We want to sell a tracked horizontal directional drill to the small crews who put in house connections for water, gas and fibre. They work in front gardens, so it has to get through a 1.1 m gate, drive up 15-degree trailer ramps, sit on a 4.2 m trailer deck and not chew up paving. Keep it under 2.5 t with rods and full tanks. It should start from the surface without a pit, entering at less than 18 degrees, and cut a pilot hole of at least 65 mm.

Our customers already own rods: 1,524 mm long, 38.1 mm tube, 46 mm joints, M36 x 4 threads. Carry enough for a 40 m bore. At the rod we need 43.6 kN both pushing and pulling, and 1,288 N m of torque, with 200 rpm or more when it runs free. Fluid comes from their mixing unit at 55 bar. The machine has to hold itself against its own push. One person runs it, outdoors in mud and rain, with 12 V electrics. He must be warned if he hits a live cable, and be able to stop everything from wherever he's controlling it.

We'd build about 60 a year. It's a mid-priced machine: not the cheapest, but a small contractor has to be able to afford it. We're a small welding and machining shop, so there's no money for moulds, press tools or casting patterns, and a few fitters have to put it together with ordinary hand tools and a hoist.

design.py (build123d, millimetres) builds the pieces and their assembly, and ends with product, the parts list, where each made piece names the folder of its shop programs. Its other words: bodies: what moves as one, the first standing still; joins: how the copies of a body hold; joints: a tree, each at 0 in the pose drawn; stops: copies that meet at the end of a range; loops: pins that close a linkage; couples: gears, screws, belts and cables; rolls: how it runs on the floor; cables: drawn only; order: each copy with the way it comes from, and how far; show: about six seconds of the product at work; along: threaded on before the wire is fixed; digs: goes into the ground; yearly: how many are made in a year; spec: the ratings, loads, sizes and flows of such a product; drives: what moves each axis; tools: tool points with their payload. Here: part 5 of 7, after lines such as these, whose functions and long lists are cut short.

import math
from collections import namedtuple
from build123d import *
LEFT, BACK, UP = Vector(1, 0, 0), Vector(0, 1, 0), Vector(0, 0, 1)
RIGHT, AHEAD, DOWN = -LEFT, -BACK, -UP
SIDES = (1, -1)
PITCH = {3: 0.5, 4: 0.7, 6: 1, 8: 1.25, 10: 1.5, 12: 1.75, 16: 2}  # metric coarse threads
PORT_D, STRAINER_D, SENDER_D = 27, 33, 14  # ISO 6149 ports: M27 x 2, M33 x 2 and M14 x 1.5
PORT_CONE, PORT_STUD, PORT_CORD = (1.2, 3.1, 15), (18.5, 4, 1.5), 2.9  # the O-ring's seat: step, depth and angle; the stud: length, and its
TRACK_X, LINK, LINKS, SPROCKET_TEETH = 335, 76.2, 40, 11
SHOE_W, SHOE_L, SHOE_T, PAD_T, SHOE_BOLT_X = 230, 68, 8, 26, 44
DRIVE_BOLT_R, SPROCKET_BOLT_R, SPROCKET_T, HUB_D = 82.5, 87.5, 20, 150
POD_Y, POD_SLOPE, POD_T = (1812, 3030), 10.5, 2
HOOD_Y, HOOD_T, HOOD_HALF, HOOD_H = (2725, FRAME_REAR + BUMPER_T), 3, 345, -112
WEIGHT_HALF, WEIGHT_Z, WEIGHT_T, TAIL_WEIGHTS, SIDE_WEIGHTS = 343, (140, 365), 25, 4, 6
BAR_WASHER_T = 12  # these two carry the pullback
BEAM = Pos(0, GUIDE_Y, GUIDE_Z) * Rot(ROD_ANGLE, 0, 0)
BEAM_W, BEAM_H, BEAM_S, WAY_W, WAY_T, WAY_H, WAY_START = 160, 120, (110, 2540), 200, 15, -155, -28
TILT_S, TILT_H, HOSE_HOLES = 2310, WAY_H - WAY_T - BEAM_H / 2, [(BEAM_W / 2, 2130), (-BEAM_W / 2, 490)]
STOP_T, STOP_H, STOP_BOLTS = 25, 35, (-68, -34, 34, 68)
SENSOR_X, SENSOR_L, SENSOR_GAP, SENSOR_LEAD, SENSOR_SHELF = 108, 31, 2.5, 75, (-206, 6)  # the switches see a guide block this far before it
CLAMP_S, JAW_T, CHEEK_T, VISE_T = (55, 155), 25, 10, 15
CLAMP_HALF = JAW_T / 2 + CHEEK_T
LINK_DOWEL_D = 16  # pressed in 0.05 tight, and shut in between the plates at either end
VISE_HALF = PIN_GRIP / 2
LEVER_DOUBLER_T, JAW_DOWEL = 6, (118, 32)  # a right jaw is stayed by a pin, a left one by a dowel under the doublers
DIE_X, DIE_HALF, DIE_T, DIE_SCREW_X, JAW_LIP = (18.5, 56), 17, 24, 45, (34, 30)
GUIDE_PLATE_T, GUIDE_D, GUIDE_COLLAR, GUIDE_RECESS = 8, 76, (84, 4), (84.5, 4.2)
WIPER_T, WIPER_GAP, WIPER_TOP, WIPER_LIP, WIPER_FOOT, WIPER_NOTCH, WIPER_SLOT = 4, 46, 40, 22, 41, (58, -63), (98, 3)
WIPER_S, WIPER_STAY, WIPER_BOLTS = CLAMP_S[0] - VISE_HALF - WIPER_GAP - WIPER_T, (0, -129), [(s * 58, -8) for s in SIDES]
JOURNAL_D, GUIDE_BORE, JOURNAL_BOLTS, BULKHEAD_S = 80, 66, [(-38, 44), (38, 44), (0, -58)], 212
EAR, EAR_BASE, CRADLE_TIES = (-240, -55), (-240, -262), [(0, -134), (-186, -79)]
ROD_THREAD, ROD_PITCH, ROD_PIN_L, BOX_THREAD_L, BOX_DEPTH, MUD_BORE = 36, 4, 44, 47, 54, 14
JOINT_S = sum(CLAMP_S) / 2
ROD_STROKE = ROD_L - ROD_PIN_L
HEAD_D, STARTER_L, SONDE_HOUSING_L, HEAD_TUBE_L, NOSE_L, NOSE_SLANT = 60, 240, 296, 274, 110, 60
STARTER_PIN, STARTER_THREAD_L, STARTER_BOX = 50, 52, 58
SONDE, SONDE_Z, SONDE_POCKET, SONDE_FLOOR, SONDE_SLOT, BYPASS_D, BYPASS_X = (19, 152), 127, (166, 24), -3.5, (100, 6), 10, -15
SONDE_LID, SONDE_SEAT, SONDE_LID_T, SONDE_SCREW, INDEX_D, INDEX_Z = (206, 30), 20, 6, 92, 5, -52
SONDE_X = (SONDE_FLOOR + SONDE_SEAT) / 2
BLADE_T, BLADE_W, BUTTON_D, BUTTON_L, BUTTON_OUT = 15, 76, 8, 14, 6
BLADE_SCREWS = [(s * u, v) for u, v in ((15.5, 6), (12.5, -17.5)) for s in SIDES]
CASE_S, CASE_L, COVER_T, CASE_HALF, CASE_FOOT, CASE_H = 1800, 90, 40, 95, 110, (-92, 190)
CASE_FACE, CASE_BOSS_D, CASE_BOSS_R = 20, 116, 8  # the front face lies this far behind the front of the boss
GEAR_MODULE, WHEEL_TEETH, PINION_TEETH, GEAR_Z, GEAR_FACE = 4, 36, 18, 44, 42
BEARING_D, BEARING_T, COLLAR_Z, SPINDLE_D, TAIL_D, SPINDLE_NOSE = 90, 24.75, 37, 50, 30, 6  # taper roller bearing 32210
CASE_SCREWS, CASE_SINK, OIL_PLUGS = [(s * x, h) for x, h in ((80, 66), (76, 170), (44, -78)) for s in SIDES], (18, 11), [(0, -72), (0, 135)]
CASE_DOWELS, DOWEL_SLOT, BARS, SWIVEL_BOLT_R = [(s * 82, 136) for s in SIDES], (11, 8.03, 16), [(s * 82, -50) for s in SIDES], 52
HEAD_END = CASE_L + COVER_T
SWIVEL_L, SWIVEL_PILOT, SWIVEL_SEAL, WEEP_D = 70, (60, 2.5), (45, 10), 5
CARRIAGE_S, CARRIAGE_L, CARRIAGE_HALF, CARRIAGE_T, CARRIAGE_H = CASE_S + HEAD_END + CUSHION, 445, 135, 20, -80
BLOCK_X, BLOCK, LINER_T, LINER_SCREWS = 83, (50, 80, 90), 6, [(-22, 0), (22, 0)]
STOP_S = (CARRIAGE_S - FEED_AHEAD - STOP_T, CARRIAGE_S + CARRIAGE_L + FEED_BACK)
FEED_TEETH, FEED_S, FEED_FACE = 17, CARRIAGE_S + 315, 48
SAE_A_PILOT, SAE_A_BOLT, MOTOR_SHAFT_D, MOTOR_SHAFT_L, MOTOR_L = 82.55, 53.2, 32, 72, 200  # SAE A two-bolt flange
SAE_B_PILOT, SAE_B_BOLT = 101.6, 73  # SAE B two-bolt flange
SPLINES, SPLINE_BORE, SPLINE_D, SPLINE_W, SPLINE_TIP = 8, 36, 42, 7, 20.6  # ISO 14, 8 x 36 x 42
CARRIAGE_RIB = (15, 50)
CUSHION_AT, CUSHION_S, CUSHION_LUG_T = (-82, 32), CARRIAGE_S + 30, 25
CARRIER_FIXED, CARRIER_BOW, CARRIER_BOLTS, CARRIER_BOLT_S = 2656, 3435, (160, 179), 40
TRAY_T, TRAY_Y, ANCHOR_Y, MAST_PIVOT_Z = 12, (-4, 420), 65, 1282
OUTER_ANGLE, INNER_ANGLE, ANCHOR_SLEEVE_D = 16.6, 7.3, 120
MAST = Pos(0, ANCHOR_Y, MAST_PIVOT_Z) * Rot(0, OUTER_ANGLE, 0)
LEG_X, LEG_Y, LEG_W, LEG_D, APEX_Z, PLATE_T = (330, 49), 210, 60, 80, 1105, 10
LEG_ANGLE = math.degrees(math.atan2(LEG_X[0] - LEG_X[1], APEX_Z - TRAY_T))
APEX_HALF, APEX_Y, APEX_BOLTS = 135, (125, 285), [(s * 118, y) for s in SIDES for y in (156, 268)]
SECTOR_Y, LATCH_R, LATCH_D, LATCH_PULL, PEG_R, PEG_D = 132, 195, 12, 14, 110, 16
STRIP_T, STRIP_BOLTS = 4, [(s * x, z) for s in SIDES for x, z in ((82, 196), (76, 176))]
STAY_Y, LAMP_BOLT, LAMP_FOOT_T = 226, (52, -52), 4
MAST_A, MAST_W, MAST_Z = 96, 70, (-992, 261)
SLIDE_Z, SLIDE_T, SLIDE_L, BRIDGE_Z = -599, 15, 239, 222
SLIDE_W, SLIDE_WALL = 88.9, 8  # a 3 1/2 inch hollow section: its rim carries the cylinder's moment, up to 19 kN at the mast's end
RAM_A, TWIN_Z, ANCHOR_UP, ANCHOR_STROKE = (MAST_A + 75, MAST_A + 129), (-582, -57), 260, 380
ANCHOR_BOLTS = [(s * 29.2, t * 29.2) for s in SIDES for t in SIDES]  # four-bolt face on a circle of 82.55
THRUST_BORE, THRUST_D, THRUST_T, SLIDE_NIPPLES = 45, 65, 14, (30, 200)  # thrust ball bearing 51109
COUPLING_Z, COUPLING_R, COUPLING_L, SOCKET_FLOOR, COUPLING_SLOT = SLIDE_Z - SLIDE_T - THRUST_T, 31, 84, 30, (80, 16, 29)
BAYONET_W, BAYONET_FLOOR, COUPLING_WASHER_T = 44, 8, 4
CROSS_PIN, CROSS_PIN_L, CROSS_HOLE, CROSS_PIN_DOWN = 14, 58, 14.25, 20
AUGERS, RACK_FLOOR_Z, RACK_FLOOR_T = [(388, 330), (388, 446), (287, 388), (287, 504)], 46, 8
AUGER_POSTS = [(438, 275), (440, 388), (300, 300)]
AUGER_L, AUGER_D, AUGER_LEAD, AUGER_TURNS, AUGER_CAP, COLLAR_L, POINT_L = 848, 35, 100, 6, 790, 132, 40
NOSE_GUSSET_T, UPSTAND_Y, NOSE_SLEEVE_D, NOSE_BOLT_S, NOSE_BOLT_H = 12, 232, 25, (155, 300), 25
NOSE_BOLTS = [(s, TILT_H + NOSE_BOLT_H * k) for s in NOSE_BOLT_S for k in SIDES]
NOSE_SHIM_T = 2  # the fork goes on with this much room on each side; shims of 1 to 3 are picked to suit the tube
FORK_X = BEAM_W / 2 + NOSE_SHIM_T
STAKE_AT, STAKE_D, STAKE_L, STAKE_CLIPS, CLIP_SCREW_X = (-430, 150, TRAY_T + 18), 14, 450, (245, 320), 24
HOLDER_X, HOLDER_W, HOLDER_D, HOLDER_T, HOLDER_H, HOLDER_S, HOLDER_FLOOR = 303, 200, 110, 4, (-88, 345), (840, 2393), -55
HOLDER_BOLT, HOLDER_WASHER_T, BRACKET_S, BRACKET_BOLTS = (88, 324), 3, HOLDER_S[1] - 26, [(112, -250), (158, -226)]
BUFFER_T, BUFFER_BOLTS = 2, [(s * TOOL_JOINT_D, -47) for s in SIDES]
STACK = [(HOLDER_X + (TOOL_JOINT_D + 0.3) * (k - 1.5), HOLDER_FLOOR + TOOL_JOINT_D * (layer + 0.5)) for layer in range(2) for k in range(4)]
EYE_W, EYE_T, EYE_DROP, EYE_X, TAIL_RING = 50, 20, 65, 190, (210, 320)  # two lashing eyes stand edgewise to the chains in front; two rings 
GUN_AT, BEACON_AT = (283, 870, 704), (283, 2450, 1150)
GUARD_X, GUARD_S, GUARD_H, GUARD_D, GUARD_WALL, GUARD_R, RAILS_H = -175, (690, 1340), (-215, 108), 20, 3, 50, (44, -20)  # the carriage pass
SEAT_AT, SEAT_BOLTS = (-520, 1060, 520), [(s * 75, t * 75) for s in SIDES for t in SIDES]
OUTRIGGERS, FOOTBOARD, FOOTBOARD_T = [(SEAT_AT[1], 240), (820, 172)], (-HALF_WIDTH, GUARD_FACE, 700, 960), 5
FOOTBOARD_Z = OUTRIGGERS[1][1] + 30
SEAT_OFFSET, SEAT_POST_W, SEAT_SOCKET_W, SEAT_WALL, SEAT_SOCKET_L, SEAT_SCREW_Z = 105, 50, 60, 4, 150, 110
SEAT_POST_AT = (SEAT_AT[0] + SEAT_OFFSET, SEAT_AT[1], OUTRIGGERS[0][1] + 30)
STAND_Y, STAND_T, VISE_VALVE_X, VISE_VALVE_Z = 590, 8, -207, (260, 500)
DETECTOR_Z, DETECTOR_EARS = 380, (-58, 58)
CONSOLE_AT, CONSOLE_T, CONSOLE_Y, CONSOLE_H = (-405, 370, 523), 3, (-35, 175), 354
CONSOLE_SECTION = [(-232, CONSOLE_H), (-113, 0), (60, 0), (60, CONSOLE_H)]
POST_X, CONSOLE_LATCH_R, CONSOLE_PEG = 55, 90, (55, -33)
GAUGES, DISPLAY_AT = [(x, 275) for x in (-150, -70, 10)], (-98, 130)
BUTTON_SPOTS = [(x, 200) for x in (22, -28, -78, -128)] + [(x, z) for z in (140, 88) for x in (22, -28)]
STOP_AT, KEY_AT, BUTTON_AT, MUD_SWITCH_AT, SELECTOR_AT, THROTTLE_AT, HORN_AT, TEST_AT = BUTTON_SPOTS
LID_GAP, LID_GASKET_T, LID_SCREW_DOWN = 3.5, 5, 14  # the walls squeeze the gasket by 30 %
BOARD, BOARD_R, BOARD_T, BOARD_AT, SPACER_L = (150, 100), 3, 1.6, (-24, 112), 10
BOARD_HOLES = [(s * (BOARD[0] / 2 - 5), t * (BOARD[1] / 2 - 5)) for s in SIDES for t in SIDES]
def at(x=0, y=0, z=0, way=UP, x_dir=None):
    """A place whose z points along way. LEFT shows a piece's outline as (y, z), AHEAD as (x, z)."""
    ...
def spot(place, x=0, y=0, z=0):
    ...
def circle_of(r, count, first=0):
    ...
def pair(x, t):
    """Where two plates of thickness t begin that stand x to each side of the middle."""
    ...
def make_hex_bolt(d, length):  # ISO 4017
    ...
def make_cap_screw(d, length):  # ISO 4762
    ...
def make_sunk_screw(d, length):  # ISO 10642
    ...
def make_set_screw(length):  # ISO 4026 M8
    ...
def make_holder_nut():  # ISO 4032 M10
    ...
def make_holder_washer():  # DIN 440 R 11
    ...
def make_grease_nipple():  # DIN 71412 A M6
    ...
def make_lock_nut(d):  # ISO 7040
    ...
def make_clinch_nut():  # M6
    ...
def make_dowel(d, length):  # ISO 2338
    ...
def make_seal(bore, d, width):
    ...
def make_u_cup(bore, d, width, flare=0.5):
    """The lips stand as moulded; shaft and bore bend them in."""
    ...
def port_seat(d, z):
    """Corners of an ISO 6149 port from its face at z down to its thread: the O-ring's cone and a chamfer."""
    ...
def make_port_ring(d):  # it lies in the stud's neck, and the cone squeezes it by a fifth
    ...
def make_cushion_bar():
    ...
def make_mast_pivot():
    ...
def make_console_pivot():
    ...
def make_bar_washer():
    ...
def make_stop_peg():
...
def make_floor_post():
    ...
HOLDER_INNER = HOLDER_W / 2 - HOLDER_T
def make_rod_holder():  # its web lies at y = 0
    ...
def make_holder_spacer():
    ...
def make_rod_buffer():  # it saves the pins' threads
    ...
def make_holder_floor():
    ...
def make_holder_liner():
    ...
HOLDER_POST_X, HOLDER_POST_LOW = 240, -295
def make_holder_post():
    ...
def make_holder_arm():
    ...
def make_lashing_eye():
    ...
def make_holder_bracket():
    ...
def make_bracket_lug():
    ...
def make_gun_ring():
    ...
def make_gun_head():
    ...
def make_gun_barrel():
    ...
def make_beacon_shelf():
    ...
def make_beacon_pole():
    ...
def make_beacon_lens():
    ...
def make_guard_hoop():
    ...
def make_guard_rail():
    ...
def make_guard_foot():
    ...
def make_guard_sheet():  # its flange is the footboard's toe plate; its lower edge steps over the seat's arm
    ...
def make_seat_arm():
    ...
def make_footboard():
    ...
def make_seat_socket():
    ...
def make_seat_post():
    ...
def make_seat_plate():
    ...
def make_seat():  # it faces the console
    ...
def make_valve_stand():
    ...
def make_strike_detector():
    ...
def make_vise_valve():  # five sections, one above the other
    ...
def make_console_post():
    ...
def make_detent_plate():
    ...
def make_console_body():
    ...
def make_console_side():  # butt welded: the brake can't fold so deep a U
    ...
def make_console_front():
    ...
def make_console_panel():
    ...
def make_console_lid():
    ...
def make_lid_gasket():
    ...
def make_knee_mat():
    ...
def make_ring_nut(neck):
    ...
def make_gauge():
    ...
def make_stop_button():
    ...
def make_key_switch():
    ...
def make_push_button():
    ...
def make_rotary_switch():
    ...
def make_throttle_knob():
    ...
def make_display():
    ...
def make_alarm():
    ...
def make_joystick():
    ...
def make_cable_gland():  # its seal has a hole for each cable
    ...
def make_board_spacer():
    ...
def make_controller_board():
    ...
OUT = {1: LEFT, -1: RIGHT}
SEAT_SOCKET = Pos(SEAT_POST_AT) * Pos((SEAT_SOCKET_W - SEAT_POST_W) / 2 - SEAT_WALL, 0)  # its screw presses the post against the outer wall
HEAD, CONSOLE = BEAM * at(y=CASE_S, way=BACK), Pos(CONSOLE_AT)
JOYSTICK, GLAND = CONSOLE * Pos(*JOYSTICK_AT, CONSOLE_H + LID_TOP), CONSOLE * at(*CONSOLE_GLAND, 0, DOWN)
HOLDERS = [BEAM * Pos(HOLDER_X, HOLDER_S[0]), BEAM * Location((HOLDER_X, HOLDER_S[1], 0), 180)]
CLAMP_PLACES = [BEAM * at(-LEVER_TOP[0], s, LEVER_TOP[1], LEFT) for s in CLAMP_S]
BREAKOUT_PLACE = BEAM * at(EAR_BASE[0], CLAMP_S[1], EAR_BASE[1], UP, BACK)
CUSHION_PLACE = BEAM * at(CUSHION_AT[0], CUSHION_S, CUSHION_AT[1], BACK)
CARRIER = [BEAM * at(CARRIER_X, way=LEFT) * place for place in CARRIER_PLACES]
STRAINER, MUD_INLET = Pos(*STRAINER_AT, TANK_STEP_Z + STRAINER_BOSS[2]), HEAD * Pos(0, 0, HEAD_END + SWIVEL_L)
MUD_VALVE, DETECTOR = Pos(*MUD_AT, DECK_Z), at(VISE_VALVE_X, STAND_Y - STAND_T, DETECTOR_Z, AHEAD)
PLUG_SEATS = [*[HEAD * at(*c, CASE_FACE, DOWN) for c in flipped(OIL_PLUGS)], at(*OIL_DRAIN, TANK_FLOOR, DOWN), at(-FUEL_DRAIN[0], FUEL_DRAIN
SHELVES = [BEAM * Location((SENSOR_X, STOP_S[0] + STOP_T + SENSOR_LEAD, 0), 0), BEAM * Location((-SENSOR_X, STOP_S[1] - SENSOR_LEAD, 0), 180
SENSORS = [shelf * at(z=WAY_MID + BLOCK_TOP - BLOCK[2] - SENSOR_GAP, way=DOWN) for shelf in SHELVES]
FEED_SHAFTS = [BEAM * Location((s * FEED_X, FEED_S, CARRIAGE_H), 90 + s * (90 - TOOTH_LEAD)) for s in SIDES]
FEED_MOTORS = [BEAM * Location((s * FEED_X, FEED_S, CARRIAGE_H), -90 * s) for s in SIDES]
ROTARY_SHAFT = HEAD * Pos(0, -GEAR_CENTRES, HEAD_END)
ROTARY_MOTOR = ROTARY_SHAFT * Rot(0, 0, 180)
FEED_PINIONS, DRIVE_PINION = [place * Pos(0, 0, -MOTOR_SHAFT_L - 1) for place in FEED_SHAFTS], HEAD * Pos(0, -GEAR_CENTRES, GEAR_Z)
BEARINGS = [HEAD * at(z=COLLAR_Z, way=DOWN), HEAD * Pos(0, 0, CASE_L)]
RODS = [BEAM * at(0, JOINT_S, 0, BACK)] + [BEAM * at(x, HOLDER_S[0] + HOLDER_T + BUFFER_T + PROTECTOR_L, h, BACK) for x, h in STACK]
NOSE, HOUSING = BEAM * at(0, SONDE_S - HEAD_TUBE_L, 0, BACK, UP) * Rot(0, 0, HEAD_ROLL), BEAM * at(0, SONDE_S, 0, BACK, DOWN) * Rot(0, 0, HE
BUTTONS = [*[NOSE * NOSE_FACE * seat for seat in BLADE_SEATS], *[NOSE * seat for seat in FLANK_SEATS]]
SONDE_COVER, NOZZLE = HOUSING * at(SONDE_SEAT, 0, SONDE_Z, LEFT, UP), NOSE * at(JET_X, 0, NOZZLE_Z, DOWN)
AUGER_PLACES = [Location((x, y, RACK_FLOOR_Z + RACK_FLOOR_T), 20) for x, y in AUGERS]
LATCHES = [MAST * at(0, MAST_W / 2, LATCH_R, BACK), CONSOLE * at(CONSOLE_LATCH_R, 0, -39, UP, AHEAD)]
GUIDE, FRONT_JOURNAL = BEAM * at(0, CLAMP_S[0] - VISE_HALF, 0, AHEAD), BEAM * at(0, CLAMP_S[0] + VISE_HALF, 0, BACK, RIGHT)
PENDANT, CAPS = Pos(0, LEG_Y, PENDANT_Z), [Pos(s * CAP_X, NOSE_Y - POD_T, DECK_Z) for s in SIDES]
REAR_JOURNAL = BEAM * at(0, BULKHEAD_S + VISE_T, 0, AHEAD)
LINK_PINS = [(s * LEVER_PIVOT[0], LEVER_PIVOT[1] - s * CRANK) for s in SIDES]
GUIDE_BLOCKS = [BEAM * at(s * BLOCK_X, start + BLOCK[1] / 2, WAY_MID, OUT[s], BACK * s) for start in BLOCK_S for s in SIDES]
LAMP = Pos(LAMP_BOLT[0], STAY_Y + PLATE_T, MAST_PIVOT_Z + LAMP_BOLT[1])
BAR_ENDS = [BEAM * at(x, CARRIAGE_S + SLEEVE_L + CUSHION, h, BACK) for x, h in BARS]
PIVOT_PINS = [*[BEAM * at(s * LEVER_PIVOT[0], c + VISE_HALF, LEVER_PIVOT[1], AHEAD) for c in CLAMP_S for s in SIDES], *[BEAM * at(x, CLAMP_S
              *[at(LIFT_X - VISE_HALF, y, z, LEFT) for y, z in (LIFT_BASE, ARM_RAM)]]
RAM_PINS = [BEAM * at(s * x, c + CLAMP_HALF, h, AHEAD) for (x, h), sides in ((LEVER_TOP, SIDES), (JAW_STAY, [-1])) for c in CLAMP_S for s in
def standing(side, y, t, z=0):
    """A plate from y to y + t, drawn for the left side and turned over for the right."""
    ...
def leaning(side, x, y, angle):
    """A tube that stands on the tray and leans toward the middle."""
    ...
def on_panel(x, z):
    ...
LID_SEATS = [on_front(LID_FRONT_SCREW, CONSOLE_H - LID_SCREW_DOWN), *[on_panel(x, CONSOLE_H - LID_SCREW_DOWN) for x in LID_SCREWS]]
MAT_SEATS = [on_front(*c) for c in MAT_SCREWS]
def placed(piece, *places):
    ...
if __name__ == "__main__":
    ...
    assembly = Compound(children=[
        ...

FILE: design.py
        *placed(make_feed_stop(), *[BEAM * Pos(0, s, WAY_H) for s in STOP_S]),  # Feed stop
        *placed(make_cap_screw(12, 50), *[BEAM * Pos(x, s + STOP_T / 2, WAY_H + STOP_H + 2.5) for s in STOP_S for x in STOP_BOLTS]),  # Stop screw
        *placed(make_stop_washer(), *[BEAM * Pos(x, s + STOP_T / 2, WAY_H + STOP_H) for s in STOP_S for x in STOP_BOLTS]),  # Stop washer
        *placed(make_switch_shelf(), *[shelf * Pos(0, 0, SENSOR_SHELF[0]) for shelf in SHELVES]),  # Switch shelf
        *placed(make_proximity_switch(), *SENSORS),  # Proximity switch

        BEAM * Pos(0, CARRIAGE_S, CARRIAGE_H - CARRIAGE_T) * make_carriage_plate(),  # Carriage plate-1
        *placed(make_guide_block(), *GUIDE_BLOCKS),  # Guide block
        *placed(make_carriage_rib(), *[BEAM * at(x, 0, CARRIAGE_H - CARRIAGE_T, LEFT) for x in pair(BLOCK_X + BLOCK[0] - CARRIAGE_RIB[0], CARRIAGE_RIB[0])]),  # Carriage rib
        *placed(make_guide_liner(), *GUIDE_BLOCKS),  # Guide liner
        *placed(make_cap_screw(6, 30), *[place * Pos(*c, BLOCK[0]) for place in GUIDE_BLOCKS for c in LINER_SCREWS]),  # Liner screw
        BEAM * at(0, CUSHION_S + CUSHION_LUG_T, 0, AHEAD) * make_cushion_lug(),  # Cushion lug-1
        BEAM * Pos(0, CARRIER_END - CARRIER_BOLT_S) * make_carrier_bracket(),  # Carrier bracket-1
        CUSHION_PLACE * make_cushion_barrel(),  # Cushion barrel-1
        CUSHION_PLACE * make_cushion_rod(),  # Cushion rod-1
        *placed(make_feed_motor(), *FEED_MOTORS),  # Feed motor
        *placed(make_feed_motor_shaft(), *FEED_SHAFTS),  # Feed motor shaft
        *placed(make_feed_pinion(), *FEED_PINIONS),  # Feed pinion
        ROTARY_MOTOR * make_rotary_motor(),  # Rotary motor-1
        ROTARY_SHAFT * make_rotary_motor_shaft(),  # Rotary motor shaft-1
        DRIVE_PINION * make_drive_pinion(),  # Drive pinion-1
        *placed(make_set_screw(12), *[place * at(-SPLINE_TIP - 12, 0, FEED_FACE + FEED_HUB - 8, RIGHT) for place in FEED_PINIONS], DRIVE_PINION * at(-PINION_HUB_D / 2, 0, GEAR_FACE + DRIVE_HUB - 8, RIGHT)),  # Pinion screw
        *placed(make_cap_screw(12, 35), *[motor * Pos(s * SAE_B_BOLT, 0, 16) for motor in FEED_MOTORS for s in SIDES], *[ROTARY_MOTOR * Pos(s * SAE_A_BOLT, 0, 16) for s in SIDES]),  # Motor screw
        *placed(make_carrier_link(), *CARRIER[:-1]),  # Carrier link
        CARRIER[0] * make_fixed_end(),  # Fixed end-1
        CARRIER[-1] * make_moving_end(),  # Moving end-1
        *placed(make_cap_screw(6, 14), *[BEAM * Pos(x, s - CARRIER_BOLT_S, h + 5) for s, h in ((CARRIER_FIXED, HOOD_H), (CARRIER_END, CARRIER_TOP)) for x in CARRIER_BOLTS]),  # Carrier screw

        HEAD * make_gear_case(),  # Gear case-1
        HEAD * Pos(0, 0, CASE_L) * make_case_cover(),  # Case cover-1
        *placed(make_dowel(8, 30), *[HEAD * Pos(*c, CASE_L - 15) for c in flipped(CASE_DOWELS)]),  # Case dowel
        *placed(make_cap_screw(10, 50), *[HEAD * Pos(*c, HEAD_END - CASE_SINK[1]) for c in flipped(CASE_SCREWS)]),  # Case screw
        *placed(make_cushion_bar(), *[HEAD * Pos(*c, HEAD_END - BAR_SEAT) for c in flipped(BARS)]),  # Cushion bar
        *placed(make_hex_bolt(12, 100), *[HEAD * at(*c, CASE_FACE, DOWN) for c in flipped(BARS)]),  # Bar bolt
        *placed(make_bar_washer(), *BAR_ENDS),  # Bar washer
        *placed(make_hex_bolt(12, 35), *[end * Pos(0, 0, BAR_WASHER_T) for end in BAR_ENDS]),  # Bar screw
        HEAD * make_spindle(),  # Spindle-1
        HEAD * at(WHEEL_BORE / 2 - KEYSEAT[2], 0, SPINDLE_KEY, LEFT, UP) * make_spindle_key(),  # Spindle key-1
        HEAD * Pos(0, 0, GEAR_Z) * make_spindle_gear(),  # Spindle gear-1
        *placed(make_bearing_cone(), *BEARINGS),  # Bearing cone
        *placed(make_bearing_cup(), *BEARINGS),  # Bearing cup
        BEARINGS[1] * Pos(0, 0, BEARING_T) * make_bearing_shim(),  # Bearing shim-1
        *placed(make_plug_ring(), *PLUG_SEATS),  # Plug ring
        *placed(make_hex_bolt(12, 16), *[seat * Pos(0, 0, 1.5) for seat in PLUG_SEATS]),  # Oil plug
        HEAD * Pos(0, 0, 2.5) * make_seal(SPINDLE_D, 68, 8),  # Front seal-1
        HEAD * at(z=CASE_L + BEARING_T + 10, way=DOWN) * make_seal(TAIL_D, 47, 7),  # Rear seal-1
        HEAD * Pos(0, 0, HEAD_END - SWIVEL_PILOT[1]) * make_lantern_ring(),  # Lantern ring-1
        HEAD * Pos(0, 0, HEAD_END - SWIVEL_PILOT[1] + SWIVEL_SEAL[1]) * make_u_cup(TAIL_D, *SWIVEL_SEAL),  # Swivel seal-1
        HEAD * Pos(0, 0, HEAD_END) * make_swivel_housing(),  # Swivel housing-1
        *placed(make_cap_screw(8, 25), *[HEAD * Pos(*c, HEAD_END + 12) for c in circle_of(SWIVEL_BOLT_R, 4, 45)]),  # Swivel screw
        MUD_INLET * make_hose_fitting(),  # Hose fitting-1
        MUD_INLET * make_port_ring(PORT_D),  # Fitting ring-1
        HEAD * Pos(0, 0, -SPINDLE_NOSE - SUB_L) * make_saver_sub(),  # Saver sub-1
        *placed(make_drill_rod(), *RODS),  # Drill rod
        *placed(make_thread_protector(), *RODS[1:]),  # Thread protector
        BEAM * at(0, JOINT_S - STARTER_L, 0, BACK) * make_starter_rod(),  # Starter rod-1
        HOUSING * make_sonde_housing(),  # Sonde housing-1
        *placed(make_slot_filling(), *[HOUSING * at(z=SONDE_Z, way=UP * s) for s in SIDES]),  # Slot filling
        HOUSING * Pos(SONDE_X, 0, SONDE_Z) * make_transmitter(),  # Transmitter-1
        SONDE_COVER * make_sonde_lid(),  # Sonde lid-1
        SONDE_COVER * at(INDEX_Z, 0, SONDE_LID_T, DOWN) * make_dowel(INDEX_D, 12),  # Index dowel-1
        *placed(make_sunk_screw(6, 16), *[SONDE_COVER * Pos(s * SONDE_SCREW, 0, SONDE_LID_T) for s in SIDES]),  # Sonde screw
        NOSE * make_head_tube(),  # Head tube-1
        NOSE * make_head_nose(),  # Head nose-1
        NOZZLE * make_jet_nozzle(),  # Jet nozzle-1

        NOSE * NOSE_FACE * make_blade(),  # Blade-1
        *placed(make_sunk_screw(10, 25), *[NOSE * NOSE_FACE * Pos(*b, BLADE_T) for b in BLADE_SCREWS]),  # Blade screw
        *placed(make_carbide_button(), *BUTTONS),  # Carbide button

        *placed(make_vise_plate(), *[BEAM * standing(1, CLAMP_S[0] + s, VISE_T) for s in (-VISE_HALF, VISE_HALF - VISE_T)]),  # Vise plate
        BEAM * standing(1, BULKHEAD_S, VISE_T) * make_vise_bulkhead(),  # Vise bulkhead-1
        GUIDE * make_guide_bush(),  # Guide bush-1
        GUIDE * make_guide_plate(),  # Guide plate-1
        BEAM * make_wiper_plate(),  # Wiper plate-1
        GUIDE * Pos(WIPER_STAY) * make_wiper_spacer(),  # Wiper spacer-1
        GUIDE * Pos(*WIPER_STAY, WIPER_GAP + WIPER_T) * make_hex_bolt(10, 65),  # Wiper stay-1
        *placed(make_hex_bolt(10, 20), *[BEAM * Pos(*c, WAY_H + WIPER_T) for c in WIPER_BOLTS]),  # Wiper bolt
        FRONT_JOURNAL * make_rod_guide(),  # Rod guide-1
        REAR_JOURNAL * make_rear_journal(),  # Rear journal-1
        *placed(make_hex_bolt(8, 20), *[guide * Pos(*b, GUIDE_PLATE_T) for guide in (GUIDE, FRONT_JOURNAL) for b in JOURNAL_BOLTS], *[REAR_JOURNAL * at(*b, -8, DOWN) for b in JOURNAL_BOLTS]),  # Guide bolt
        *placed(make_cradle_plate(), *[BEAM * standing(1, CLAMP_S[1] + s, VISE_T) for s in (-VISE_HALF, VISE_HALF - VISE_T)]),  # Cradle plate
        *placed(make_cradle_tie(), *[BEAM * at(x, CLAMP_S[1] - VISE_HALF + VISE_T, h, BACK) for x, h in CRADLE_TIES]),  # Cradle tie
        *placed(make_breakout_lug(), *[BEAM * standing(1, CLAMP_S[1] + s, VISE_T) for s in (-VISE_HALF, VISE_HALF - VISE_T)]),  # Breakout lug
        BREAKOUT_PLACE * make_barrel(BREAKOUT_RAM),  # Breakout barrel-1
        BREAKOUT_PLACE * make_piston_rod(BREAKOUT_RAM),  # Breakout rod-1
        *placed(make_left_lever_cheek(), *[BEAM * standing(1, c + y, CHEEK_T) for c in CLAMP_S for y in pair(JAW_T / 2, CHEEK_T)]),  # Left lever cheek
        *placed(make_right_lever_cheek(), *[BEAM * standing(-1, c + y, CHEEK_T) for c in CLAMP_S for y in pair(JAW_T / 2, CHEEK_T)]),  # Right lever cheek
        *placed(make_lever_doubler(), *[BEAM * standing(1, c + y, LEVER_DOUBLER_T) for c in CLAMP_S for y in pair(CLAMP_HALF, LEVER_DOUBLER_T)]),  # Lever doubler
        *placed(make_jaw(), *[BEAM * standing(s, c - JAW_T / 2, JAW_T) for c in CLAMP_S for s in SIDES]),  # Jaw
        *placed(make_jaw_die(), *[BEAM * standing(s, c - DIE_T / 2, DIE_T) for c in CLAMP_S for s in SIDES]),  # Jaw die
        *placed(make_set_screw(12), *[BEAM * Pos(s * DIE_SCREW_X, c, DIE_HALF + 12) for c in CLAMP_S for s in SIDES]),  # Die screw
        *placed(make_dowel(LINK_DOWEL_D + 0.05, 2 * CLAMP_HALF), *[BEAM * at(JAW_DOWEL[0], c - CLAMP_HALF, JAW_DOWEL[1], BACK) for c in CLAMP_S]),  # Jaw dowel
        *placed(make_dowel(LINK_DOWEL_D + 0.05, 2 * CLAMP_HALF), *[BEAM * at(x, c - CLAMP_HALF, h, BACK) for c in CLAMP_S for x, h in LINK_PINS]),  # Link dowel
        *placed(make_centring_link(), *[BEAM * at(y=c + 10, way=AHEAD) * link_between(*LINK_PINS) for c in CLAMP_S]),  # Centring link
        *placed(make_shim(), *[BEAM * at(x, c + y, h, BACK) for c in CLAMP_S for x, h in LINK_PINS for y in pair(10.25, 2)]),  # Link shim
        *placed(make_barrel(CLAMP_RAM), *CLAMP_PLACES),  # Clamp barrel
        *placed(make_piston_rod(CLAMP_RAM), *CLAMP_PLACES),  # Clamp rod

        make_tray(),  # Tray-1
        at(*STAKE_AT, BACK) * make_earth_stake(),  # Earth stake-1
        *placed(make_stake_clip(), *[Pos(STAKE_AT[0], y, TRAY_T) for y in STAKE_CLIPS]),  # Stake clip
        *placed(make_hex_bolt(6, 12), *[Pos(STAKE_AT[0] + CLIP_SCREW_X, y, TRAY_T + 4) for y in STAKE_CLIPS]),  # Clip bolt
        *placed(make_outer_sleeve(), *[leaning(s, anchor_x(OUTER_ANGLE, TRAY_T), ANCHOR_Y, OUTER_ANGLE) for s in SIDES]),  # Outer sleeve
        *placed(make_inner_sleeve(), *[leaning(s, anchor_x(INNER_ANGLE, TRAY_T), ANCHOR_Y, INNER_ANGLE) for s in SIDES]),  # Inner sleeve
        at(0, 145, TRAY_T, AHEAD) * make_tray_rib(),  # Tray rib-1
        at(0, UPSTAND_Y, TRAY_T, AHEAD) * make_tray_upstand(),  # Tray upstand-1
        *placed(make_nose_gusset(), *[at(x, way=LEFT) for x in pair(FORK_X, NOSE_GUSSET_T)]),  # Nose gusset
        *placed(make_nose_shim(), *[BEAM * at(x, s, TILT_H, LEFT) for s in NOSE_BOLT_S for x in pair(BEAM_W / 2, NOSE_SHIM_T)]),  # Nose shim
        *placed(make_hex_bolt(16, 220), *[BEAM * at(FORK_X + NOSE_GUSSET_T, s, h, LEFT) for s, h in NOSE_BOLTS]),  # Nose bolt
        *placed(make_lock_nut(16), *[BEAM * at(-FORK_X - NOSE_GUSSET_T, s, h, RIGHT) for s, h in NOSE_BOLTS]),  # Nose nut
        *placed(make_leg(), *[leaning(s, LEG_X[0], LEG_Y, LEG_ANGLE) for s in SIDES]),  # Leg
        *placed(make_apex_plate(), Pos(0, 0, APEX_Z), Pos(0, 0, APEX_Z + PLATE_T)),  # Apex plate
        *placed(make_apex_gusset(), *[standing(s, LEG_Y - PLATE_T / 2, PLATE_T, APEX_Z) for s in SIDES]),  # Apex gusset
        *placed(make_hex_bolt(12, 40), *[Pos(*b, APEX_Z + 2 * PLATE_T) for b in APEX_BOLTS]),  # Apex bolt
        *placed(make_lock_nut(12), *[at(*b, APEX_Z, DOWN) for b in APEX_BOLTS]),  # Apex nut
        standing(1, SECTOR_Y, PLATE_T, MAST_PIVOT_Z) * make_sector_plate(),  # Sector plate-1
        standing(1, SECTOR_Y - STRIP_T, STRIP_T, MAST_PIVOT_Z) * make_sector_strip(),  # Sector strip-1
        *placed(make_hex_bolt(6, 12), *[at(x, SECTOR_Y - STRIP_T, MAST_PIVOT_Z + z, AHEAD) for x, z in STRIP_BOLTS]),  # Strip bolt
        standing(1, STAY_Y, PLATE_T, MAST_PIVOT_Z) * make_head_stay(),  # Head stay-1
        LAMP * make_work_lamp(),  # Work lamp-1
        LAMP * at(y=LAMP_FOOT_T, way=BACK) * make_hex_bolt(8, 16),  # Lamp bolt-1
        PENDANT * make_pendant(),  # Pendant-1
        PENDANT * PENDANT_PANEL * make_pendant_panel(),  # Pendant panel-1

        MAST * Pos(MAST_A, 0, MAST_Z[0]) * make_mast_tube(),  # Mast tube-1
        *placed(make_mast_cap(), MAST * Pos(MAST_A, 0, MAST_Z[1]), MAST * at(MAST_A, 0, MAST_Z[0], DOWN)),  # Mast cap
        MAST * standing(1, -MAST_W / 2 - PLATE_T, PLATE_T) * make_front_cheek(),  # Front cheek-1
        MAST * standing(1, MAST_W / 2, PLATE_T) * make_rear_cheek(),  # Rear cheek-1
        MAST * Pos(0, 0, BRIDGE_Z) * make_ram_bridge(),  # Ram bridge-1
        MAST * at(0, MAST_W / 2 + PLATE_T, LATCH_R, BACK) * make_latch_boss(),  # Latch boss-1
        MAST * at(y=-MAST_W / 2 - PLATE_T, way=BACK) * make_mast_pivot(),  # Mast pivot-1
        *placed(make_stop_peg(), MAST * at(0, MAST_W / 2 + STRIP_T, PEG_R, BACK), CONSOLE * Pos(*CONSOLE_PEG, -39)),  # Stop peg
        *placed(make_latch_body(), *LATCHES),  # Latch body
        *placed(make_latch_pin(), *LATCHES),  # Latch pin
        MAST * make_twin_barrel(),  # Twin barrel-1
        MAST * Pos(RAM_A[1], 0) * make_upper_rod(),  # Upper rod-1
        MAST * Pos(RAM_A[0], 0) * make_lower_rod(),  # Lower rod-1
        *placed(make_lock_nut(16), MAST * Pos(RAM_A[1], 0, BRIDGE_Z + 15), MAST * at(RAM_A[0], 0, SLIDE_Z - SLIDE_T, DOWN)),  # Rod nut
        MAST * Pos(MAST_A, 0, SLIDE_Z) * make_slide_sleeve(),  # Slide sleeve-1
        *placed(make_grease_nipple(), *[MAST * at(MAST_A, SLIDE_W / 2, SLIDE_Z + z, BACK) for z in SLIDE_NIPPLES]),  # Grease nipple
        MAST * Pos(0, 0, SLIDE_Z - SLIDE_T) * make_slide_plate(),  # Slide plate-1
        MAST * standing(1, -SLIDE_W / 2 - PLATE_T, PLATE_T, SLIDE_Z) * make_slide_gusset(),  # Slide gusset-1
        MAST * at(MAST_A + 4, -SLIDE_W / 2, SLIDE_Z + 24, AHEAD, UP) * make_slide_handle(),  # Slide handle-1
        MAST * Pos(0, 0, SLIDE_Z) * make_anchor_motor(),  # Anchor motor-1
        MAST * Pos(0, 0, SLIDE_Z) * make_anchor_shaft(),  # Anchor shaft-1
        *placed(make_cap_screw(10, 30), *[MAST * at(*b, SLIDE_Z - SLIDE_T, DOWN) for b in ANCHOR_BOLTS]),  # Anchor screw
        MAST * Pos(0, 0, COUPLING_Z) * make_thrust_race(),  # Thrust race-1
        MAST * Pos(0, 0, COUPLING_Z) * make_thrust_ring(),  # Thrust ring-1
        MAST * Pos(0, 0, COUPLING_Z) * make_auger_coupling(),  # Auger coupling-1
        MAST * at(z=COUPLING_Z - SOCKET_FLOOR, way=DOWN) * make_coupling_washer(),  # Coupling washer-1
        MAST * at(z=COUPLING_Z - SOCKET_FLOOR - COUPLING_WASHER_T, way=DOWN) * make_hex_bolt(8, 20),  # Coupling screw-1

        *placed(make_floor_post(), *[Pos(*c, TRAY_T) for c in AUGER_POSTS]),  # Floor post
        Pos(0, 0, RACK_FLOOR_Z) * make_auger_floor(),  # Auger floor-1
        *placed(make_hex_bolt(10, 25), *[Pos(*c, RACK_FLOOR_Z + RACK_FLOOR_T) for c in AUGER_POSTS]),  # Floor bolt
        *placed(make_auger_tube(), *AUGER_PLACES),  # Auger tube
        *placed(make_auger_shaft(), *AUGER_PLACES),  # Auger shaft
        *placed(make_auger_point(), *AUGER_PLACES),  # Auger point
        *placed(make_auger_flight(), *[place * Location((0, 0, POINT_L), -90) for place in AUGER_PLACES]),  # Auger flight
        *placed(make_auger_collar(), *[place * Pos(0, 0, AUGER_CAP - COLLAR_L) for place in AUGER_PLACES]),  # Auger collar
        *placed(make_auger_cap(), *[place * Pos(0, 0, AUGER_CAP) for place in AUGER_PLACES]),  # Auger cap
        *placed(make_cross_pin(), *[place * at(-CROSS_PIN_L / 2, 0, AUGER_L - CROSS_PIN_DOWN, LEFT) for place in AUGER_PLACES]),  # Cross pin

        *placed(make_rod_holder(), *HOLDERS),  # Rod holder
        *placed(make_holder_floor(), *[holder * Pos(0, 0, HOLDER_FLOOR - 8) for holder in HOLDERS]),  # Holder floor
        HOLDERS[1] * standing(1, HOLDER_T, 3) * make_holder_liner(),  # Holder liner-1
        *placed(make_holder_washer(), *[holder * at(s * HOLDER_W / 2, *HOLDER_BOLT, OUT[s]) for holder, s in zip(HOLDERS, SIDES)]),  # Holder washer
        *placed(make_hex_bolt(10, 220), *[holder * at(s * (HOLDER_W / 2 + HOLDER_WASHER_T), *HOLDER_BOLT, OUT[s]) for holder, s in zip(HOLDERS, SIDES)]),  # Holder bolt
        *placed(make_holder_nut(), *[holder * at(-s * HOLDER_W / 2, *HOLDER_BOLT, OUT[-s]) for holder, s in zip(HOLDERS, SIDES)]),  # Holder nut
        *placed(make_holder_spacer(), *[holder * at(-HOLDER_INNER, *HOLDER_BOLT, LEFT) for holder in HOLDERS]),  # Holder spacer
        HOLDERS[0] * standing(1, HOLDER_T, BUFFER_T) * make_rod_buffer(),  # Rod buffer-1
        *placed(make_hex_bolt(6, 16), *[HOLDERS[0] * at(x, 0, h, AHEAD) for x, h in BUFFER_BOLTS]),  # Buffer bolt
        *placed(make_lock_nut(6), *[HOLDERS[0] * at(x, HOLDER_T + BUFFER_T, h, BACK) for x, h in BUFFER_BOLTS]),  # Buffer nut
        BEAM * Pos(HOLDER_POST_X, HOLDER_S[0] + 40, HOLDER_POST_LOW) * make_holder_post(),  # Holder post-1
        BEAM * at(BEAM_W / 2, HOLDER_S[0] + 40, HOLDER_POST_LOW + 50, LEFT) * make_holder_arm(),  # Holder arm-1
        *placed(make_lashing_eye(), BEAM * at(EYE_X, HOLDER_S[0] + 40, HOLDER_POST_LOW + 20, LEFT), at(-EYE_X, OUTRIGGERS[0][0], OUTRIGGERS[0][1] - 30, RIGHT, AHEAD)),  # Lashing eye
        BEAM * standing(1, BRACKET_S - 15, 15) * make_bracket_lug(),  # Bracket lug-1
        BEAM * standing(1, BRACKET_S, 15) * make_holder_bracket(),  # Holder bracket-1
        *placed(make_hex_bolt(12, 30), *[BEAM * at(x, BRACKET_S + 15, h, BACK) for x, h in BRACKET_BOLTS]),  # Bracket bolt
        Pos(GUN_AT) * Pos(0, 0, -4) * make_gun_ring(),  # Gun ring-1
        Pos(GUN_AT) * make_gun_head(),  # Grease gun head-1
        Pos(GUN_AT) * make_gun_barrel(),  # Grease gun barrel-1
        Pos(BEACON_AT) * Pos(0, 0, -8) * make_beacon_shelf(),  # Beacon shelf-1
        Pos(BEACON_AT) * make_beacon_pole(),  # Beacon pole-1
        Pos(BEACON_AT) * make_beacon_lens(),  # Beacon lens-1
        Pos(BEACON_AT) * at(z=-8, way=DOWN) * make_lock_nut(12),  # Beacon nut-1

        BEAM * at(GUARD_X, GUARD_S[0], GUARD_H[0], UP, BACK) * make_guard_hoop(),  # Guard hoop-1
        *placed(make_guard_rail(), *[BEAM * at(GUARD_X, GUARD_S[0] + GUARD_D / 2, h, BACK) for h in RAILS_H]),  # Guard rail
        *placed(make_guard_foot(), *[BEAM * Pos(0, s, GUARD_H[0] - PLATE_T) for s in GUARD_S]),  # Guard foot
        *placed(make_seat_arm(), *[at(-BEAM_W / 2, y, z, RIGHT) for y, z in OUTRIGGERS]),  # Seat arm
        Pos(0, 0, FOOTBOARD_Z) * make_footboard(),  # Footboard-1
        make_guard_sheet(),  # Guard sheet-1
        SEAT_SOCKET * make_seat_socket(),  # Seat socket-1
        SEAT_SOCKET * at(SEAT_SOCKET_W / 2, 0, SEAT_SCREW_Z, LEFT) * make_holder_nut(),  # Socket nut-1
        Pos(SEAT_POST_AT) * at(SEAT_POST_W / 2 + 20, 0, SEAT_SCREW_Z, LEFT) * make_hex_bolt(10, 20),  # Socket screw-1
        Pos(SEAT_POST_AT) * make_seat_post(),  # Seat post-1
        Pos(SEAT_AT) * Pos(0, 0, -8) * make_seat_plate(),  # Seat plate-1
        Pos(SEAT_AT) * make_seat(),  # Seat-1
        *placed(make_hex_bolt(8, 20), *[Pos(SEAT_AT) * at(*b, -8, DOWN) for b in SEAT_BOLTS]),  # Seat bolt
        at(y=STAND_Y, way=AHEAD) * make_valve_stand(),  # Valve stand-1
        Pos(VISE_VALVE_X, STAND_Y) * make_vise_valve(),  # Vise valve-1
        *placed(make_hex_bolt(8, 20), *[at(VISE_VALVE_X, STAND_Y - STAND_T, z, AHEAD) for z in VISE_VALVE_Z]),  # Valve bolt
        DETECTOR * make_strike_detector(),  # Strike detector-1
        *placed(make_hex_bolt(6, 12), *[DETECTOR * Pos(0, z, 5) for z in DETECTOR_EARS]),  # Detector bolt
        Pos(CONSOLE_AT[0] + POST_X, CONSOLE_AT[1], TRAY_T) * make_console_post(),  # Console post-1
        CONSOLE * Pos(0, 0, -8) * make_detent_plate(),  # Detent plate-1
        CONSOLE * at(z=CONSOLE_T, way=DOWN) * make_console_pivot(),  # Console pivot-1
        CONSOLE * make_console_body(),  # Console body-1
        CONSOLE * at(CONSOLE_SECTION[3][0] - CONSOLE_T, way=LEFT) * make_console_side(),  # Console side-1
        CONSOLE * standing(1, CONSOLE_Y[0], CONSOLE_T) * make_console_front(),  # Console front-1
        CONSOLE * standing(1, CONSOLE_Y[1] - CONSOLE_T, CONSOLE_T) * make_console_panel(),  # Console panel-1
        CONSOLE * Pos(0, 0, CONSOLE_H) * make_console_lid(),  # Console lid-1
        CONSOLE * Pos(0, 0, CONSOLE_H + LID_GAP - LID_GASKET_T) * make_lid_gasket(),  # Lid gasket-1
        *placed(make_hex_bolt(6, 12), *[seat * Pos(0, 0, CONSOLE_T) for seat in LID_SEATS]),  # Lid bolt
        CONSOLE * at(y=CONSOLE_Y[0], way=AHEAD) * make_knee_mat(),  # Knee mat-1
        *placed(make_hex_bolt(6, 20), *[seat * Pos(0, 0, 10) for seat in MAT_SEATS]),  # Mat bolt
        *placed(make_clinch_nut(), *[BEAM * at(*c, HOOD_H - HOOD_T, DOWN) for c in HOOD_NUTS], POD_PULL * at(z=-2 * POD_T, way=DOWN),
                *[seat * at(z=-CONSOLE_T, way=DOWN) for seat in MAT_SEATS + LID_SEATS]),  # Clinch nut
        *placed(make_gauge(), *[on_panel(*c) for c in GAUGES]),  # Gauge
        on_panel(*STOP_AT) * make_stop_button(),  # Stop button-1
        on_panel(*KEY_AT) * make_key_switch(),  # Key switch-1
        on_panel(*BUTTON_AT) * make_push_button(),  # Vise button-1
        on_panel(*HORN_AT) * make_alarm(),  # Strike alarm-1
        on_panel(*TEST_AT) * make_push_button(),  # Test button-1
        on_panel(*SELECTOR_AT) * make_rotary_switch(),  # Mode selector-1
        on_panel(*MUD_SWITCH_AT) * make_rotary_switch(),  # Mud switch-1
        on_panel(*THROTTLE_AT) * make_throttle_knob(),  # Throttle knob-1
        on_panel(*DISPLAY_AT) * make_display(),  # Display-1
        JOYSTICK * make_joystick(),  # Joystick-1
        GLAND * make_cable_gland(),  # Cable gland-1
        *placed(make_ring_nut(63), *[on_panel(*c) for c in (*GAUGES, DISPLAY_AT)]),  # Gauge nut
        *placed(make_ring_nut(22), *[on_panel(*c) for c in BUTTON_SPOTS]),  # Button nut
        JOYSTICK * make_ring_nut(40),  # Joystick nut-1
        GLAND * make_ring_nut(40),  # Gland nut-1
        *placed(make_board_spacer(), *[CONSOLE * Pos(*BOARD_AT, CONSOLE_T) * Pos(c) for c in BOARD_HOLES]),  # Board spacer
        CONSOLE * Pos(*BOARD_AT, CONSOLE_T + SPACER_L) * make_controller_board(),  # Controller board-1
        *placed(make_cap_screw(3, 6), *[CONSOLE * Pos(*BOARD_AT, CONSOLE_T + SPACER_L + BOARD_T) * Pos(c) for c in BOARD_HOLES]),  # Board screw
    ])


# ---- Parts list

PIECES, COUNT = {}, {}
GREY, BLUE, BLACK, ORANGE, BRIGHT = "#a3a19e paint", "#4a86d8 paint", "black paint", "#f0562c paint", "zinc steel"
S355, S235, C45, CRMO, CASE_STEEL = "structural steel S355", "mild steel S235", "steel C45", "alloy steel 42CrMo4", "case-hardening steel 16MnCr5"


def made(material, finish, *entries, **more):
    """Entries are a name, or (name, copies)."""
    for name, count in (e if isinstance(e, tuple) else (e, 1) for e in entries):
        PIECES[name], COUNT[name] = {"folder": name.lower().replace(" ", "_"), "material": material, "finish": finish, **more}, count


def standard(code, *entries):
    for name, count in (e if isinstance(e, tuple) else (e, 1) for e in entries):
        PIECES[name], COUNT[name] = {"bought": code}, count


def bought(name, count, what, kg, finish=BLACK, material="steel", **more):
    PIECES[name], COUNT[name] = {"bought": what, "grams": round(kg * 1000), "finish": finish, "material": material, **more}, count


def thread(male, d, place, length, pitch=None):
    """A thread that runs along the z of its place."""
    return {"male": male, "d": d, "pitch": pitch or PITCH[d], "from": spot(place), "to": spot(place, z=length)}


def pin_thread(shoulder):
    return thread(True, ROD_THREAD, at(z=shoulder - ROD_PIN_L), ROD_PIN_L - relief(ROD_PITCH), ROD_PITCH)


def box_thread(mouth):
    return thread(False, ROD_THREAD, at(z=mouth, way=DOWN), BOX_THREAD_L, ROD_PITCH)


def stud_thread(d):
    return thread(True, d, at(z=-PORT_STUD[1], way=DOWN), PORT_STUD[0] - PORT_STUD[1], 2)


def port_thread(d, face, depth):
    start = port_seat(d, face)[-1][1]
    return thread(False, d, at(z=start, way=DOWN), depth + start - face, 2)


made(S355, GREY, "Left frame side", "Right frame side", "Tank tub", "Tank lid", ("Tank rib", 2), "Belly plate", "Left deck", "Right deck", "Bumper", "Lift lug", ("Shaft boss", 4), ("Engine bracket", 4), "Cooler shelf", ("Cover lug", 4), ("Battery stop", 2),
     ("Side cell", 4), "Cross tube", ("Drive plate", 2), ("Track beam", 2), ("Tensioner wall", 2), ("Idler cheek", 2), ("Cheek doubler", 2), ("Cheek bridge", 2), ("Chain slide", 2), ("Yoke rail", 8), "Tank hatch", ("Yoke leg", 4), ("Yoke back", 2),
     ("Bearing sleeve", 6), ("Tilt sleeve", 2), ("Arm boss", 2), "Arm tie", "Beam tube", ("Nose sleeve", 4), "Beam way", ("Slot plate", 2), ("Feed stop", 2), ("Switch shelf", 2), "Carriage plate", ("Carriage rib", 2), ("Guide block", 4), "Cushion lug", "Carrier bracket",
     ("Vise plate", 2), "Vise bulkhead", ("Cradle plate", 2), ("Cradle tie", 2), ("Breakout lug", 2), ("Centring link", 2), "Tray", ("Outer sleeve", 2), ("Inner sleeve", 2), "Tray rib",
     "Tray upstand", ("Nose gusset", 2), ("Leg", 2), ("Apex plate", 2), ("Apex gusset", 2), "Sector plate", "Sector strip", "Head stay", "Mast tube", ("Mast cap", 2), "Front cheek", "Rear cheek", "Latch boss", "Ram bridge", "Mast pivot",
     ("Stop peg", 2), "Slide sleeve", "Slide plate", "Slide gusset", ("Floor post", 3), "Auger floor", ("Holder floor", 2), "Holder post", "Holder arm", ("Lashing eye", 2), "Holder bracket", "Bracket lug", "Beacon shelf",
     ("Guard foot", 2), ("Seat arm", 2), "Footboard", "Seat socket", "Seat post", "Seat plate", "Valve stand", "Console post", "Detent plate", "Console pivot", "Guide plate")
made(S235, GREY, "Wiper plate", "Wiper spacer", ("Holder spacer", 2), "Slide handle", "Guard sheet", ("Auger tube", 4), ("Rod holder", 2), "Gun ring", "Console body", "Console side", "Console front", "Console panel", "Console lid")
made(S235, "#8b8a88 paint", "Holder liner")
made(S235, BLUE, "Fuel pod", "Left pod", "Pod door", ("Door lug", 2), ("Pod nose", 2), ("Cap wall", 2), ("Cap front", 2), ("Pod tail", 2), "Fuel wall", "Engine hood", "Hood front", "Hood rear", "Hood baffle", "Hood hatch")
made(S235, GREY, ("Tail weight", TAIL_WEIGHTS), ("Side weight", 2 * SIDE_WEIGHTS))
made(S355, ORANGE, "Guard hoop", ("Guard rail", 2))
made(S235, BRIGHT, "Battery strap", ("Nose shim", 4))
made(S355, BRIGHT, ("End washer", 4), ("Bar washer", 2), ("Shaft keeper", 2), "Coupling washer")
made(S355, BLACK, ("Auger point", 4), ("Auger collar", 4), ("Auger cap", 4), "Head tube", "Head nose", "Sonde lid")
made(CRMO, BLACK, "Sonde housing", threads=[thread(False, 42, at(z=SONDE_HOUSING_L, way=DOWN), STARTER_THREAD_L, 2)])
made("wear steel 450 HB", BLACK, ("Sprocket", 2), "Blade")
made("hardened shaft steel", "steel", ("Frame shaft", 2), "Lift shaft", ("Cushion bar", 2))
made(C45, GREY, "Gear case")
made(C45, BLACK, "Case cover")

made(C45, BRIGHT, "Guide bush", "Rod guide", "Rear journal")
made(C45, BRIGHT, "Swivel housing", threads=[port_thread(PORT_D, SWIVEL_L, 24)])
made(S355, GREY, "Strainer boss", threads=[port_thread(STRAINER_D, 0, STRAINER_BOSS[1])])
made("brass C360", "brass", "Lantern ring")
made(CRMO, BRIGHT, ("Pivot pin", 8), ("Ram pin", len(RAM_PINS)), ("Jaw pin", 2), ("Doubler pin", 2), "Auger coupling")
made("wear steel 450 HB", GREY, ("Lift arm", 2), ("Left lever cheek", 4), ("Right lever cheek", 4), ("Lever doubler", 4))
made(CRMO, BLACK, ("Auger shaft", 4), ("Cross pin", 4))
made(CRMO, "blackened steel", ("Jaw", 4))
made(CASE_STEEL, "blackened steel", ("Jaw die", 4))
made(CRMO, "steel", "Rack")
made(CRMO, "steel", "Spindle", threads=[pin_thread(-SPINDLE_NOSE)])
made(CRMO, "blackened steel", "Saver sub", threads=[pin_thread(0), box_thread(SUB_L)])
made(CRMO, BLACK, "Starter rod", threads=[thread(True, 42, at(z=-STARTER_PIN), STARTER_PIN - relief(2), 2), box_thread(STARTER_L)])
made(CASE_STEEL, "steel", ("Feed pinion", 2), "Drive pinion", "Spindle gear")
made("acetal (POM)", "black plastic", ("Guide liner", 4))
made("spring steel", BLACK, ("Recoil spring", 2))
made("rubber NR", "#3a3838 rubber", "Knee mat", "Rod buffer")
made("rubber NBR", "black rubber", "Hatch gasket")
made("foam", "black foam", "Lid gasket")
made("FR4", "green", "Controller board")  # lacquered against damp, with the plugs masked
made(S355, GREY, "Header cover", "Header wall")

# Screws are of class 10.9; those without a lock nut go in with locking compound
standard("ISO4017 M6x12", ("Extinguisher bolt", 2), ("Lid bolt", 3), ("Detector bolt", 2), ("Clip bolt", 2), ("Strip bolt", len(STRIP_BOLTS)))
standard("ISO4017 M6x16", ("Buffer bolt", 2))
standard("ISO4017 M6x20", ("Mat bolt", 2))
standard("ISO4017 M8x16", ("Tank bolt", 8), ("Deck bolt", 12), ("Cover bolt", 6), "Lamp bolt")
standard("ISO4017 M8x20", ("Cooler bolt", 2), ("Guide bolt", 9), ("Seat bolt", 4), ("Valve bolt", 2), ("Keeper bolt", 2), "Coupling screw")
standard("ISO4017 M10x20", "Socket screw", ("Wiper bolt", 2))
standard("ISO4017 M10x25", ("Engine bolt", 4), ("Floor bolt", 3))
standard("ISO4017 M10x65", "Wiper stay")
standard("ISO4017 M10x220", ("Holder bolt", 2))
standard("ISO4017 M12x16", ("Oil plug", 4))
standard("ISO4017 M12x30", ("Shaft bolt", 6), ("Bracket bolt", 2))
standard("ISO4017 M12x35", ("Drive bolt", 12), ("Bar screw", 2))
standard("ISO4017 M12x40", ("Jack bolt", 4), ("Apex bolt", 4))
standard("ISO4017 M12x100", ("Bar bolt", 2))
standard("ISO4017 M16x120", ("Weight bolt", 4))
standard("ISO4017 M16x160", ("Roller bolt", 10))
standard("ISO4017 M16x220", ("Nose bolt", 4))
standard("ISO4017 M16x280", ("Tie bolt", 4))
standard("ISO4762 M3x6", ("Board screw", 4))
standard("ISO4762 M6x14", ("Carrier screw", 4))
standard("ISO4762 M6x30", ("Liner screw", 8))
standard("ISO4762 M8x25", ("Gear pump screw", 2), ("Swivel screw", 4))
standard("ISO4762 M10x30", ("Anchor screw", 4))
standard("ISO4762 M10x35", ("Sprocket screw", 16))
standard("ISO4762 M10x50", ("Case screw", 6))
standard("ISO4762 M12x50", ("Stop screw", 8))
standard("ISO4762 M12x35", ("Pump screw", 2), ("Motor screw", 6))
standard("ISO10642 M6x16", ("Sonde screw", 2))
standard("ISO10642 M10x25", ("Blade screw", len(BLADE_SCREWS)))
standard("ISO10642 M10x60", ("Rack screw", 10))
standard("ISO4026 M8x12", ("Pinion screw", 3), ("Die screw", 4))
standard("ISO7040 M6", ("Buffer nut", 2))
standard("ISO4032 M10", ("Holder nut", 2))  # these come off before each job
standard("ISO7040 M12", ("Apex nut", 4), "Beacon nut")
standard("ISO7040 M16", ("Recoil nut", 2), ("Tie nut", 4), ("Rod nut", 2), ("Nose nut", 4))
standard("ISO2338 5x12", "Index dowel")
standard("ISO2338 8x30", ("Case dowel", 2))
standard("ISO2338 8x70", ("Yoke dowel", 4))
standard("ISO2338 10x20", ("Door pin", 2))
standard("ISO2338 16x60", ("Rack dowel", 2))
standard("ISO7089 M12", ("Stop washer", 8))
standard("CLINCH M6", ("Clinch nut", 10))

TRAVEL_DRIVE = "hydraulic travel drive, automatic two-speed piston motor with planetary reducer 36:1 and spring-applied brake, 2200 N m"
TRACK_GROUP = f"track group: sealed chain of {LINKS} links at 76.2 pitch, bolt-on shoes {SHOE_W} wide with vulcanised rubber pads"
IDLER, THRUST_BEARING = "oil-filled track idler 248 mm on a hardened axle, with face seals", "thrust ball bearing 51109 with shroud, greased, 28 kN"
FEED_MOTOR = "orbital hydraulic motor 315 cm3, SAE B, splined shaft ISO 14 8 x 36 x 42, taper roller bearings for 35 kN, with holding valve"
ROTARY = "orbital hydraulic motor 200 cm3, SAE A, taper roller bearings for 25 kN"
ANCHOR_MOTOR, TWIN_RAM, LATCH = "orbital hydraulic motor 370 cm3, four-bolt face", "twin hydraulic cylinder 40/25, back to back, 2 x 380 stroke, with holding valves", "weld-on spring latch 12 mm with lever"
bought("Pin screw", len(PIVOT_PINS + RAM_PINS), "ISO 10644 M10x20 hexagon screw with captive 30 mm washer", 0.035, BRIGHT, threads=[thread(True, 10, at(way=DOWN), 17.5)])
bought("Jaw screw", 4, "ISO 10644 M12x25 hexagon screw with captive 37 mm washer", 0.06, BRIGHT, threads=[thread(True, 12, at(way=DOWN), 22)])
bought("Travel motor", 2, TRAVEL_DRIVE, 15, threads=[thread(False, 12, Pos(c), 16) for c in circle_of(DRIVE_BOLT_R, 6)])
bought("Travel hub", 2, TRAVEL_DRIVE, 11, threads=[thread(False, 10, at(*c, HUB_FACE, DOWN), 16) for c in circle_of(SPROCKET_BOLT_R, 8)])
bought("Roller axle", 10, "sealed double-flange track roller 88 mm", 0.8)
bought("Roller shell", 10, "sealed double-flange track roller 88 mm", 3.3)
bought("Idler", 2, IDLER, 13)
bought("Idler axle", 2, IDLER, 2)
bought("Tensioner", 2, "grease track tensioner with spring guide and tie rod", 6, threads=[thread(True, 16, at(z=TIE_ROD_END), TIE_THREAD_L)])
bought("Track chain", 2, TRACK_GROUP, 24, "blackened steel")
bought("Track shoe", 2 * LINKS, TRACK_GROUP, 0.98)
bought("Track pad", 2 * LINKS, TRACK_GROUP, 0.34, "#3a3838 rubber", "rubber NR")
bought("Drill rod", len(RODS), "drill rod 38.1 x 1524, upset forged in one piece, quenched and tempered to 36 HRC", 8, material=CRMO, threads=[pin_thread(0), box_thread(ROD_STROKE)])
bought("Thread protector", len(STACK), "screw-on thread protector for a drill rod's pin", 0.02, "black plastic", "HDPE", threads=[thread(False, ROD_THREAD, at(way=DOWN), ROD_PIN_L + 1, ROD_PITCH)])
bought("Filler", 2, "weld-in filler neck with breather cap and dipstick", 0.3, BRIGHT, S235)
